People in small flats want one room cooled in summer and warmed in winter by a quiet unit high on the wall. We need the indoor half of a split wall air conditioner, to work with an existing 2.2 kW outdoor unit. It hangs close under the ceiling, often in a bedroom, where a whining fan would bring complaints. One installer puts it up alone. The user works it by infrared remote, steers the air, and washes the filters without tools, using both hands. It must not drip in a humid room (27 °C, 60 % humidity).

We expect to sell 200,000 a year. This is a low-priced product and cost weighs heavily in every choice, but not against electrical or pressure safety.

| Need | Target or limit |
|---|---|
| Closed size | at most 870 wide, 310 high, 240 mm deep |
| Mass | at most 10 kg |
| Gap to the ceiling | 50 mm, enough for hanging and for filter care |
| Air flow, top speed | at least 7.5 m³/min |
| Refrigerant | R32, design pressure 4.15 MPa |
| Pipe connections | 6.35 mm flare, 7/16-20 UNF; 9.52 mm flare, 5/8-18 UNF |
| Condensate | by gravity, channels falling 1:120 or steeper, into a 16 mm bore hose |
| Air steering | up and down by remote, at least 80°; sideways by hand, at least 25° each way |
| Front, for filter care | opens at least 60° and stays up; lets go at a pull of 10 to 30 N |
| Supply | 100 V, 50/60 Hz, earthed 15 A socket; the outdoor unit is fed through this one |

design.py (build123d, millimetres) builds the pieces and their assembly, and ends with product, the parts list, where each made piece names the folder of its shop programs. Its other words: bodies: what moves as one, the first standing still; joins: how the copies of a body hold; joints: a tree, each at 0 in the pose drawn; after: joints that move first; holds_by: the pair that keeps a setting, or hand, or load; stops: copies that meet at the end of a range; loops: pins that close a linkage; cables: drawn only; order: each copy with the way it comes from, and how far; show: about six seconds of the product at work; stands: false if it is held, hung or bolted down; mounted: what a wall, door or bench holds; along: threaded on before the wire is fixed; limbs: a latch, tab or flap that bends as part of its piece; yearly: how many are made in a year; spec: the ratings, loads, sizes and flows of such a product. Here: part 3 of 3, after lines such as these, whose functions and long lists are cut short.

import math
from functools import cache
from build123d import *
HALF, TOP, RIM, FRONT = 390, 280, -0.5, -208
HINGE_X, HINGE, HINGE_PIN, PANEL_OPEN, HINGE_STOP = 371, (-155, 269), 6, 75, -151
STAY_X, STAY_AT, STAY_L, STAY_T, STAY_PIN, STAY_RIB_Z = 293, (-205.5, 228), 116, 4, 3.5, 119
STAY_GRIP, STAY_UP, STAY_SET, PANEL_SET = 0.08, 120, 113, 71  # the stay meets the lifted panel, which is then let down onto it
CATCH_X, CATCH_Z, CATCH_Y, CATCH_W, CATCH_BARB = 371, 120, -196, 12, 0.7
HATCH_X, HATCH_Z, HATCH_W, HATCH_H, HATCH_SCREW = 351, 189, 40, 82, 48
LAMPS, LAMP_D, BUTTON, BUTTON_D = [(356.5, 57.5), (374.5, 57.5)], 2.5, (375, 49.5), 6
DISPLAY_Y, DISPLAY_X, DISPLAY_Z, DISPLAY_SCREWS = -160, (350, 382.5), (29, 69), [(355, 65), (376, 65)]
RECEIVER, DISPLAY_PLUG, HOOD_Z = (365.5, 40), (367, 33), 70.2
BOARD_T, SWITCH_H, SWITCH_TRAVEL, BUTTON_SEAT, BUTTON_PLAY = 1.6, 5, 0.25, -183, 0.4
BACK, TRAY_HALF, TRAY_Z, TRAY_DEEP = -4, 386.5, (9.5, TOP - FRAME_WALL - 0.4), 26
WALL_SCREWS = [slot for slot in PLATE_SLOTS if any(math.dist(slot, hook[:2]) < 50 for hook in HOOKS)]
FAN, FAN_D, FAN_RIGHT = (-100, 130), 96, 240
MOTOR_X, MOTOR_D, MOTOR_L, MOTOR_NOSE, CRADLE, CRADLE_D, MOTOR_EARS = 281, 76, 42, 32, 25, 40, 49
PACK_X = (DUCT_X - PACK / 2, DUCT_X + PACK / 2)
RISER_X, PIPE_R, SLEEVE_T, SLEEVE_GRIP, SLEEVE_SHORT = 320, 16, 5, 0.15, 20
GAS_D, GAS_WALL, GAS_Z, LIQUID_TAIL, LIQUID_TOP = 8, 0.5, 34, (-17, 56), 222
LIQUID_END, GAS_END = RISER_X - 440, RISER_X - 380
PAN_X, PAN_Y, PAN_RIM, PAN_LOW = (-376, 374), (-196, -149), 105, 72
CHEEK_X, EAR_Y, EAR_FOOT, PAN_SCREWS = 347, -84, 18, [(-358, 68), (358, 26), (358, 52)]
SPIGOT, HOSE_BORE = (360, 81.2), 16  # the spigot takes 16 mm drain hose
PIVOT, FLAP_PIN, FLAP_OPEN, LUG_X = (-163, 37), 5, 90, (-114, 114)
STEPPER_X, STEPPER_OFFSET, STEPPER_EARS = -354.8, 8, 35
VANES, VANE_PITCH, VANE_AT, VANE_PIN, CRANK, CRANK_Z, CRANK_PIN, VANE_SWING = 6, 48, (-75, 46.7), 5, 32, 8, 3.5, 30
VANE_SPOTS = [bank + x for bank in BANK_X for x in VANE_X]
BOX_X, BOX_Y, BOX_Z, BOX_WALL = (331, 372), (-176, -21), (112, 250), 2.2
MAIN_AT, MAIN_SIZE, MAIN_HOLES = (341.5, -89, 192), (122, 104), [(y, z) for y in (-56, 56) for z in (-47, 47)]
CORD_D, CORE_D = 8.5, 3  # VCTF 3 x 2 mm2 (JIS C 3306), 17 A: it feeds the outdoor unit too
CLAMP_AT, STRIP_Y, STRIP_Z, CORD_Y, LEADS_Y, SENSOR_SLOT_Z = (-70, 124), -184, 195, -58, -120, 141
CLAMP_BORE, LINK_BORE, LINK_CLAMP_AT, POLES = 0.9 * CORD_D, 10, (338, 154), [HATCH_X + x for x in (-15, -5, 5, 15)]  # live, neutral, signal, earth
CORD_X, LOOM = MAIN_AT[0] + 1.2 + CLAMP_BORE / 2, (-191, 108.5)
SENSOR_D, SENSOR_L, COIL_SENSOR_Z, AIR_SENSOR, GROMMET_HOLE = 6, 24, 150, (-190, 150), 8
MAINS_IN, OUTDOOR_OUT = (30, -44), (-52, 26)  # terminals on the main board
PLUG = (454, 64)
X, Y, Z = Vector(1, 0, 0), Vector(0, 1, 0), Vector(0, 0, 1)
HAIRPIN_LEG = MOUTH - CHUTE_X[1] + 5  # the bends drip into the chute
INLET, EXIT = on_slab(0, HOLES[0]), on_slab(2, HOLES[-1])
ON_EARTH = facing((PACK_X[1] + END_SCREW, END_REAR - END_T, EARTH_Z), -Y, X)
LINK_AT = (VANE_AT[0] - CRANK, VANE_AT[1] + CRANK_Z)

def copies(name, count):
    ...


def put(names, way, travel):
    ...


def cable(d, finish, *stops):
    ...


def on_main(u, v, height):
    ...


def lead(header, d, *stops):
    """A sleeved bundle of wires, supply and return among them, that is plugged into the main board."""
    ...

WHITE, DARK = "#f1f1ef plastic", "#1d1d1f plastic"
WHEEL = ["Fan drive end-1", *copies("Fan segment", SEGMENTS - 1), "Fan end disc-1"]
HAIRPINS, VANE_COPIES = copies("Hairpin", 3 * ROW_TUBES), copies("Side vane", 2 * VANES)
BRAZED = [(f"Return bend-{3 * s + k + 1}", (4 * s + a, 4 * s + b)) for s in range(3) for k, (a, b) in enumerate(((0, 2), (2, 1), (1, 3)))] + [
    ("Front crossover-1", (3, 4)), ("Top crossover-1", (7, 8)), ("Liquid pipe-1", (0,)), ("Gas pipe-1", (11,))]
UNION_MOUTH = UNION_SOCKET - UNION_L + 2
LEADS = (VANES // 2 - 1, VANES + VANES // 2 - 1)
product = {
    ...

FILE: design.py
    "joints": [
        {"name": "fan", "type": "hinge", "on": "case", "moves": "wheel", "at": [0, *FAN], "axis": [-1, 0, 0]},
        {"name": "flap", "type": "hinge", "on": "case", "moves": "flap", "at": [0, *PIVOT], "axis": [1, 0, 0], "range": [0, FLAP_OPEN], "holds_by": ["Flap stepper shaft-1", "Flap stepper-1"]},
        {"name": "panel", "type": "hinge", "on": "case", "moves": "panel", "at": [0, *HINGE], "axis": [-1, 0, 0], "range": [0, PANEL_OPEN], "holds_by": "hand",
         "after": {"left catch": 3.5, "right catch": 3.5}},  # the catches' ramps let go by themselves
        {"name": "stay", "type": "hinge", "on": "case", "moves": "stay", "at": [STAY_X, *STAY_AT], "axis": [-1, 0, 0], "range": [0, STAY_UP], "holds_by": ["Panel stay-1", "Front frame-1"],
         "after": {"left catch": 3.5, "right catch": 3.5, "panel": PANEL_OPEN}},  # the panel's weight then keeps its tip in the corner of the rib
        {"name": "button", "type": "slide", "on": "case", "moves": "button", "at": [BUTTON[0], BUTTON_SEAT, BUTTON[1]], "axis": [0, 1, 0], "range": [0, SWITCH_TRAVEL]},  # without its free play
        *[{"name": f"vane {k + 1}", "type": "hinge", "on": "case", "moves": f"vane {k + 1}", "at": [x, *VANE_AT], "axis": [0, 0, 1],
           **({"range": [-VANE_SWING, VANE_SWING], "holds_by": [f"Vane washer-{k + 1}", VANE_COPIES[k]]} if k in LEADS else {})} for k, x in enumerate(VANE_SPOTS)],
        *[{"name": f"link {n + 1}", "type": "hinge", "on": f"vane {k + 1}", "moves": f"link {n + 1}", "at": [VANE_SPOTS[k], *LINK_AT], "axis": [0, 0, 1]} for n, k in enumerate(LEADS)],
    ],
    "loops": [{"between": [f"link {k // VANES + 1}", f"vane {k + 1}"], "at": [x, *LINK_AT], "axis": [0, 0, 1]} for k, x in enumerate(VANE_SPOTS) if k not in LEADS],
    "limbs": [{"name": name, "of": "Front panel-1", "box": [[s * CATCH_X - 4, FRONT - 0.3, CATCH_Z - CATCH_W], [s * CATCH_X + 4, CATCH_Y + 6, CATCH_Z + CATCH_W]],
               "at": [s * (CATCH_X - 1), FRONT - 0.3, CATCH_Z], "axis": [0, 0, s], "range": [0, 3.5]} for name, s in (("left catch", -1), ("right catch", 1))],
    "stops": [
        *[{"joint": "flap", "at": end, "between": ["Flap-1", "Flap support-1"]} for end in (0, FLAP_OPEN)],
        *[{"joint": "panel", "at": end, "between": ["Front panel-1", "Front frame-1"]} for end in (0, PANEL_OPEN)],
        {"joint": "stay", "at": 0, "between": ["Panel stay-1", "Front frame-1"]}, {"joint": "stay", "at": STAY_UP, "between": ["Panel stay-1", "Front panel-1"]},
        *[{"joint": f"vane {k + 1}", "at": end, "between": [f"Vane link-{n + 1}", "Drain pan-1"]} for n, k in enumerate(LEADS) for end in (-VANE_SWING, VANE_SWING)],
    ],

    "cables": [
        cable(CORD_D, WHITE, ((PLUG[0], -17, PLUG[1] - 41), -Z), ((430, -6, -12), -X), ((HALF, -7.5, 8), (-5, -2, 0)), ((376, -31, 9), -Y), ((376, CORD_Y, 36), Z), ((376, CORD_Y, 72), Z),
              ((361, CORD_Y, 95.5), (-2, 0, 1)), ((CORD_X, CORD_Y, CLAMP_AT[1] - 5), Z), ((CORD_X, CORD_Y, CLAMP_AT[1] + 7), Z)),
        *[cable(CORE_D, colour, ((CORD_X, CORD_Y + s * CORE_D / 2, CLAMP_AT[1] + 7), Z), (on_main(MAINS_IN[0] + 5 * s, MAINS_IN[1] - 4, 3), Z)) for s, colour in ((-1, "black plastic"), (1, WHITE))],
        *[cable(CORE_D, colour, (on_main(OUTDOOR_OUT[0] - 4, OUTDOOR_OUT[1] - 10 * k, 3), -Y), ((HATCH_X + 6 * k, BOX_Y[0], MAIN_AT[2] + OUTDOOR_OUT[1]), -Y),
                ((POLES[k + 1], STRIP_Y - 3.9, STRIP_Z + 7), -Z)) for k, colour in ((-1, "black plastic"), (0, WHITE), (1, "red plastic"))],
        cable(2.8, "green plastic", (tuple((ON_EARTH * Pos(10, 0, 1.65)).position), X), ((300, -45, 238), -Y), ((300, -165, 238), -Y), ((340, -190, 232), X),
              ((POLES[3], STRIP_Y - 3.9, STRIP_Z + 7), -Z)),  # earths coil and pipes
        cable(CORE_D, "green plastic", ((CORD_X, CORD_Y, CLAMP_AT[1] + 7), Z), ((362, -70, 138), -Y), ((368, -120, 160), Z), ((368, -160, 212), -Y), ((367, BOX_Y[0], MAIN_AT[2] + OUTDOOR_OUT[1]), -Y),
              ((POLES[3], STRIP_Y - 3.9, STRIP_Z + 7), -Z)),  # the cord's earth core
        lead("fan", 4, ((MOTOR_X + 12, FAN[0] + 20, FAN[1] - 32), -Z), ((312, -84, 88), X), ((347, LEADS_Y, BOX_Z[0]), Z)),
        lead("stepper", 4, ((STEPPER_X - 15, PIVOT[0], PIVOT[1] + STEPPER_OFFSET + 17), Z), ((-380, -175, 80), Z), ((-381, -184, 100), Z), ((-372, *LOOM), X), ((315, *LOOM), X),
             ((340, -145, LOOM[1]), Y), ((353, LEADS_Y, BOX_Z[0] + 2), Z)),
        lead("display", 4, ((DISPLAY_PLUG[0], DISPLAY_Y + 5.5, DISPLAY_PLUG[1]), Y), ((379, -130, 65), Z), ((379, LEADS_Y, 95), Z), ((364, LEADS_Y, BOX_Z[0]), Z)),
        lead("coil", 2, ((RISER_X, INLET.Y - SENSOR_D, COIL_SENSOR_Z - SENSOR_L / 2), -Z), ((329, -181, 126), X), ((346, BOX_Y[0], SENSOR_SLOT_Z), Y)),
        lead("air", 2, ((PACK_X[1] + 6, *AIR_SENSOR), X), ((305, -184, 134), X), ((342, -182, SENSOR_SLOT_Z), X), ((356, BOX_Y[0], SENSOR_SLOT_Z), Y)),
    ],
    "order": [
        put("Wall plate-1", (0, -1, 0), 50), put(copies("Wall screw", len(WALL_SCREWS)), (0, -1, 0), 40),
        {"group": "unit", "steps": [
            put("Chassis-1", (0, 0, 1), 50), put("Guide insulation-1", (0, 1, 0), 60),
            {"group": "fan", "steps": [
                put("Fan hub-1", (-1, 0, 0), 30), *[put(name, (-1, 0, 0), 30) for name in WHEEL[:-1]],
                {"group": "end disc", "steps": [put("Fan pin-1", (-1, 0, 0), 30), put("Fan end disc-1", (1, 0, 0), 30)]}, put("@end disc", (-1, 0, 0), 30),
                put("Bearing bush-1", (-1, 0, 0), 30), put("Bearing mount-1", (-1, 0, 0), 30),
                {"group": "motor", "steps": [put(["Fan motor-1", "Fan motor shaft-1"], (1, 0, 0), 30), put("Motor ring-1", (-1, 0, 0), 50), put("Motor ring-2", (1, 0, 0), 30)]},
                put("@motor", (1, 0, 0), 40), put("Set screw-1", (0, -1, 0), 50)]},
            put("@fan", (0, -1, 0), 120), put("Motor cover-1", (0, -1, 0), 60), put("Drip tray-1", (0, 0, 1), 30), put(copies("Motor cover screw", 2), (0, -1, 0), 30),
            {"group": "coil", "steps": [
                put("Left end plate-1", (0, 0, 1), 30), *[put(name, (1, 0, 0), 30) for name in copies("Fin pack", 3)], put("Right end plate-1", (1, 0, 0), 30), put(HAIRPINS, (-1, 0, 0), HAIRPIN_LEG),
                put([name for name, _ in BRAZED], (1, 0, 0), 12), put(["Liquid union-1", "Gas union-1"], (-1, 0, 0), 20), put(["Liquid flare nut-1", "Gas flare nut-1"], (-1, 0, 0), 20),
                *[{"put": [f"{name} sleeve-1"], "along": f"{name} pipe-1"} for name in ("Liquid", "Gas")],  # opened at the slit, laid on after brazing and sealed
                put("Coil thermistor-1", (0, -1, 0), 20), put("Sensor clip-1", (0, -1, 0), 20), put("Sensor grommet-1", (1, 0, 0), 10), put("Air thermistor-1", (1, 0, 0), 30),
                *[put(f"Earth {name}-1", (0, -1, 0), 15) for name in ("ring", "washer", "screw")], put("Earth nut-1", (0, 1, 0), 15)]},
            put("@coil", (0, -1, 0), 200), put(copies("Coil screw", 4), (0, -1, 0), 30),
            {"group": "controls", "steps": [
                put("Control box-1", (1, 0, 0), 30), put("Main board-1", (1, 0, 0), 60), put(copies("Board screw", 4), (1, 0, 0), 50), put("Cord clamp-1", (1, 0, 0), 50), put("Clamp screw-1", (1, 0, 0), 50),
                put("Terminal strip-1", (0, -1, 0), 30), put(copies("Strip screw", 2), (0, -1, 0), 30), put("Link cable clamp-1", (0, -1, 0), 30), put("Clamp screw-2", (0, -1, 0), 30),
                put("Box cover-1", (1, 0, 0), 30), put(copies("Box cover screw", 2), (1, 0, 0), 30)]},
            put("@controls", (0, -1, 0), 200), put(copies("Box screw", 2), (0, -1, 0), 30),
            {"group": "outlet", "steps": [
                put("Drain pan-1", (0, 0, 1), 30), put("Pan liner-1", (0, 0, 1), 40), put("Outlet insulation-1", (0, 0, -1), 70),
                put(copies("Vane washer", 2 * VANES), (0, 0, 1), 8), put(VANE_COPIES, (0, 0, 1), 13), put(copies("Vane link", 2), (0, 0, 1), 30),
                put(copies("Flap support", 2), (0, 0, -1), 60), put(copies("Support screw", 4), (0, 0, -1), 30),
                {"put": ["Flap-1"], "path": [[-3.5, 0, 0], [0, 0, -70]]}, put(["Flap stepper-1", "Flap stepper shaft-1"], (-1, 0, 0), 40), put(copies("Stepper screw", 2), (-1, 0, 0), 30)]},
            {"put": ["@outlet"], "path": [[0, -0.2, -18], [0, -180, 0]]}, put(copies("Pan screw", len(PAN_SCREWS)), (0, -1, 0), 30),
            {"group": "hose", "steps": [put("Drain hose-1", (0, 1, 0), 24), put("Hose clip-1", (0, -1, 0), 20)]}, put("@hose", (0, 1, 0), 24),
            {"group": "front", "steps": [put("Front frame-1", (0, 0, 1), 30), put("Intake grille-1", (0, 0, 1), 30), put("Panel stay-1", (0, -1, 0), 20)]},
            put("@front", (0, -1, 0), 220), put(copies("Frame screw", 2), (0, -1, 0), 30),
            {"group": "underside", "steps": [
                put("Under cover-1", (0, 0, 1), 30), put("Display window-1", (0, 1, 0), 60), put("Button-1", (0, 1, 0), 40),
                {"group": "display", "steps": [put("Display board-1", (0, 1, 0), 20), put(["Switch-1", "Switch plunger-1"], (0, -1, 0), 20)]},
                put("@display", (0, 1, 0), 60), put(copies("Display screw", 2), (0, 1, 0), 30)]},
            put("@underside", (0, 0, -1), 100), put(copies("Under cover screw", 2), (0, 0, -1), 30), put(copies("Screw cap", 2), (0, 0, -1), 20),
            put("Wiring cover-1", (0, -1, 0), 20), put("Wiring cover screw-1", (0, -1, 0), 20),
            *[step for k in (1, 2) for step in ({"group": f"filter {k}", "steps": [put(f"Filter frame-{k}", (0, 0, 1), 20), put(f"Filter mesh-{k}", (0, 1, -1), 20)]},
                                                {"put": [f"@filter {k}"], "path": [[0, 0, 3.5], [0, -200, 0]]})],
            put("Front panel-1", (0, -1, 0), 70)]},
        {"put": ["@unit"], "path": [[0, 0, 14.5], [0, -60, 0]]},
        put(["Plug-1", "Plug blades-1"], (0, -1, 0), 40),
    ],
    "show": [
        {"move": {"button": SWITCH_TRAVEL}, "seconds": 0.2}, {"move": {"button": 0}, "light": True, "seconds": 0.2},
        {"move": {"flap": FLAP_OPEN, "fan": 360}, "seconds": 1.4},
        {"move": {"flap": 45, "fan": 1080, **{f"vane {k + 1}": VANE_SWING for k in LEADS}}, "seconds": 1.2},
        {"move": {"flap": 0, "fan": 1440, **{f"vane {k + 1}": 0 for k in LEADS}}, "seconds": 1},
        {"move": {"left catch": 3.5, "right catch": 3.5}, "light": False, "seconds": 0.2}, {"move": {"panel": PANEL_OPEN}, "seconds": 1},
        {"move": {"stay": STAY_UP - 1}, "seconds": 0.6}, {"move": {"panel": PANEL_SET, "stay": STAY_SET}, "seconds": 0.4},
    ],
    "spec": {
        "size": [None, None, TOP], "grams": 8400, "volts": 100, "watts": 25,  # this unit alone; up to 15 A more pass through to the outdoor unit
        "mates": [["Liquid union-1", "7/16-20 UNF"], ["Gas union-1", "5/8-18 UNF"]],
        "loads": [{"in": name, "bar": 41.5} for name in ("Hairpin-1", "Gas pipe-1")],
        "work": [{"drive": "flap", "by": "motor", "out": "flap", "travel": FLAP_OPEN, "newtons": 5, "rated": 34}],
        "flows": [
            {"of": "refrigerant R32", "bar": 41.5, "in": [LIQUID_END + UNION_MOUTH, *LIQUID_TAIL], "out": [GAS_END + UNION_MOUTH, EXIT.Y, GAS_Z], "bore": 4},
            {"of": "water", "bar": 0, "in": [SPIGOT[0], PAN_Y[1] - 1, SPIGOT[1]], "out": [SPIGOT[0], BACK - 2, 72.7], "bore": 10}],
    },
    "stands": False,
    "mounted": ["Wall plate-1", *copies("Wall screw", len(WALL_SCREWS)), "Plug-1"],
}
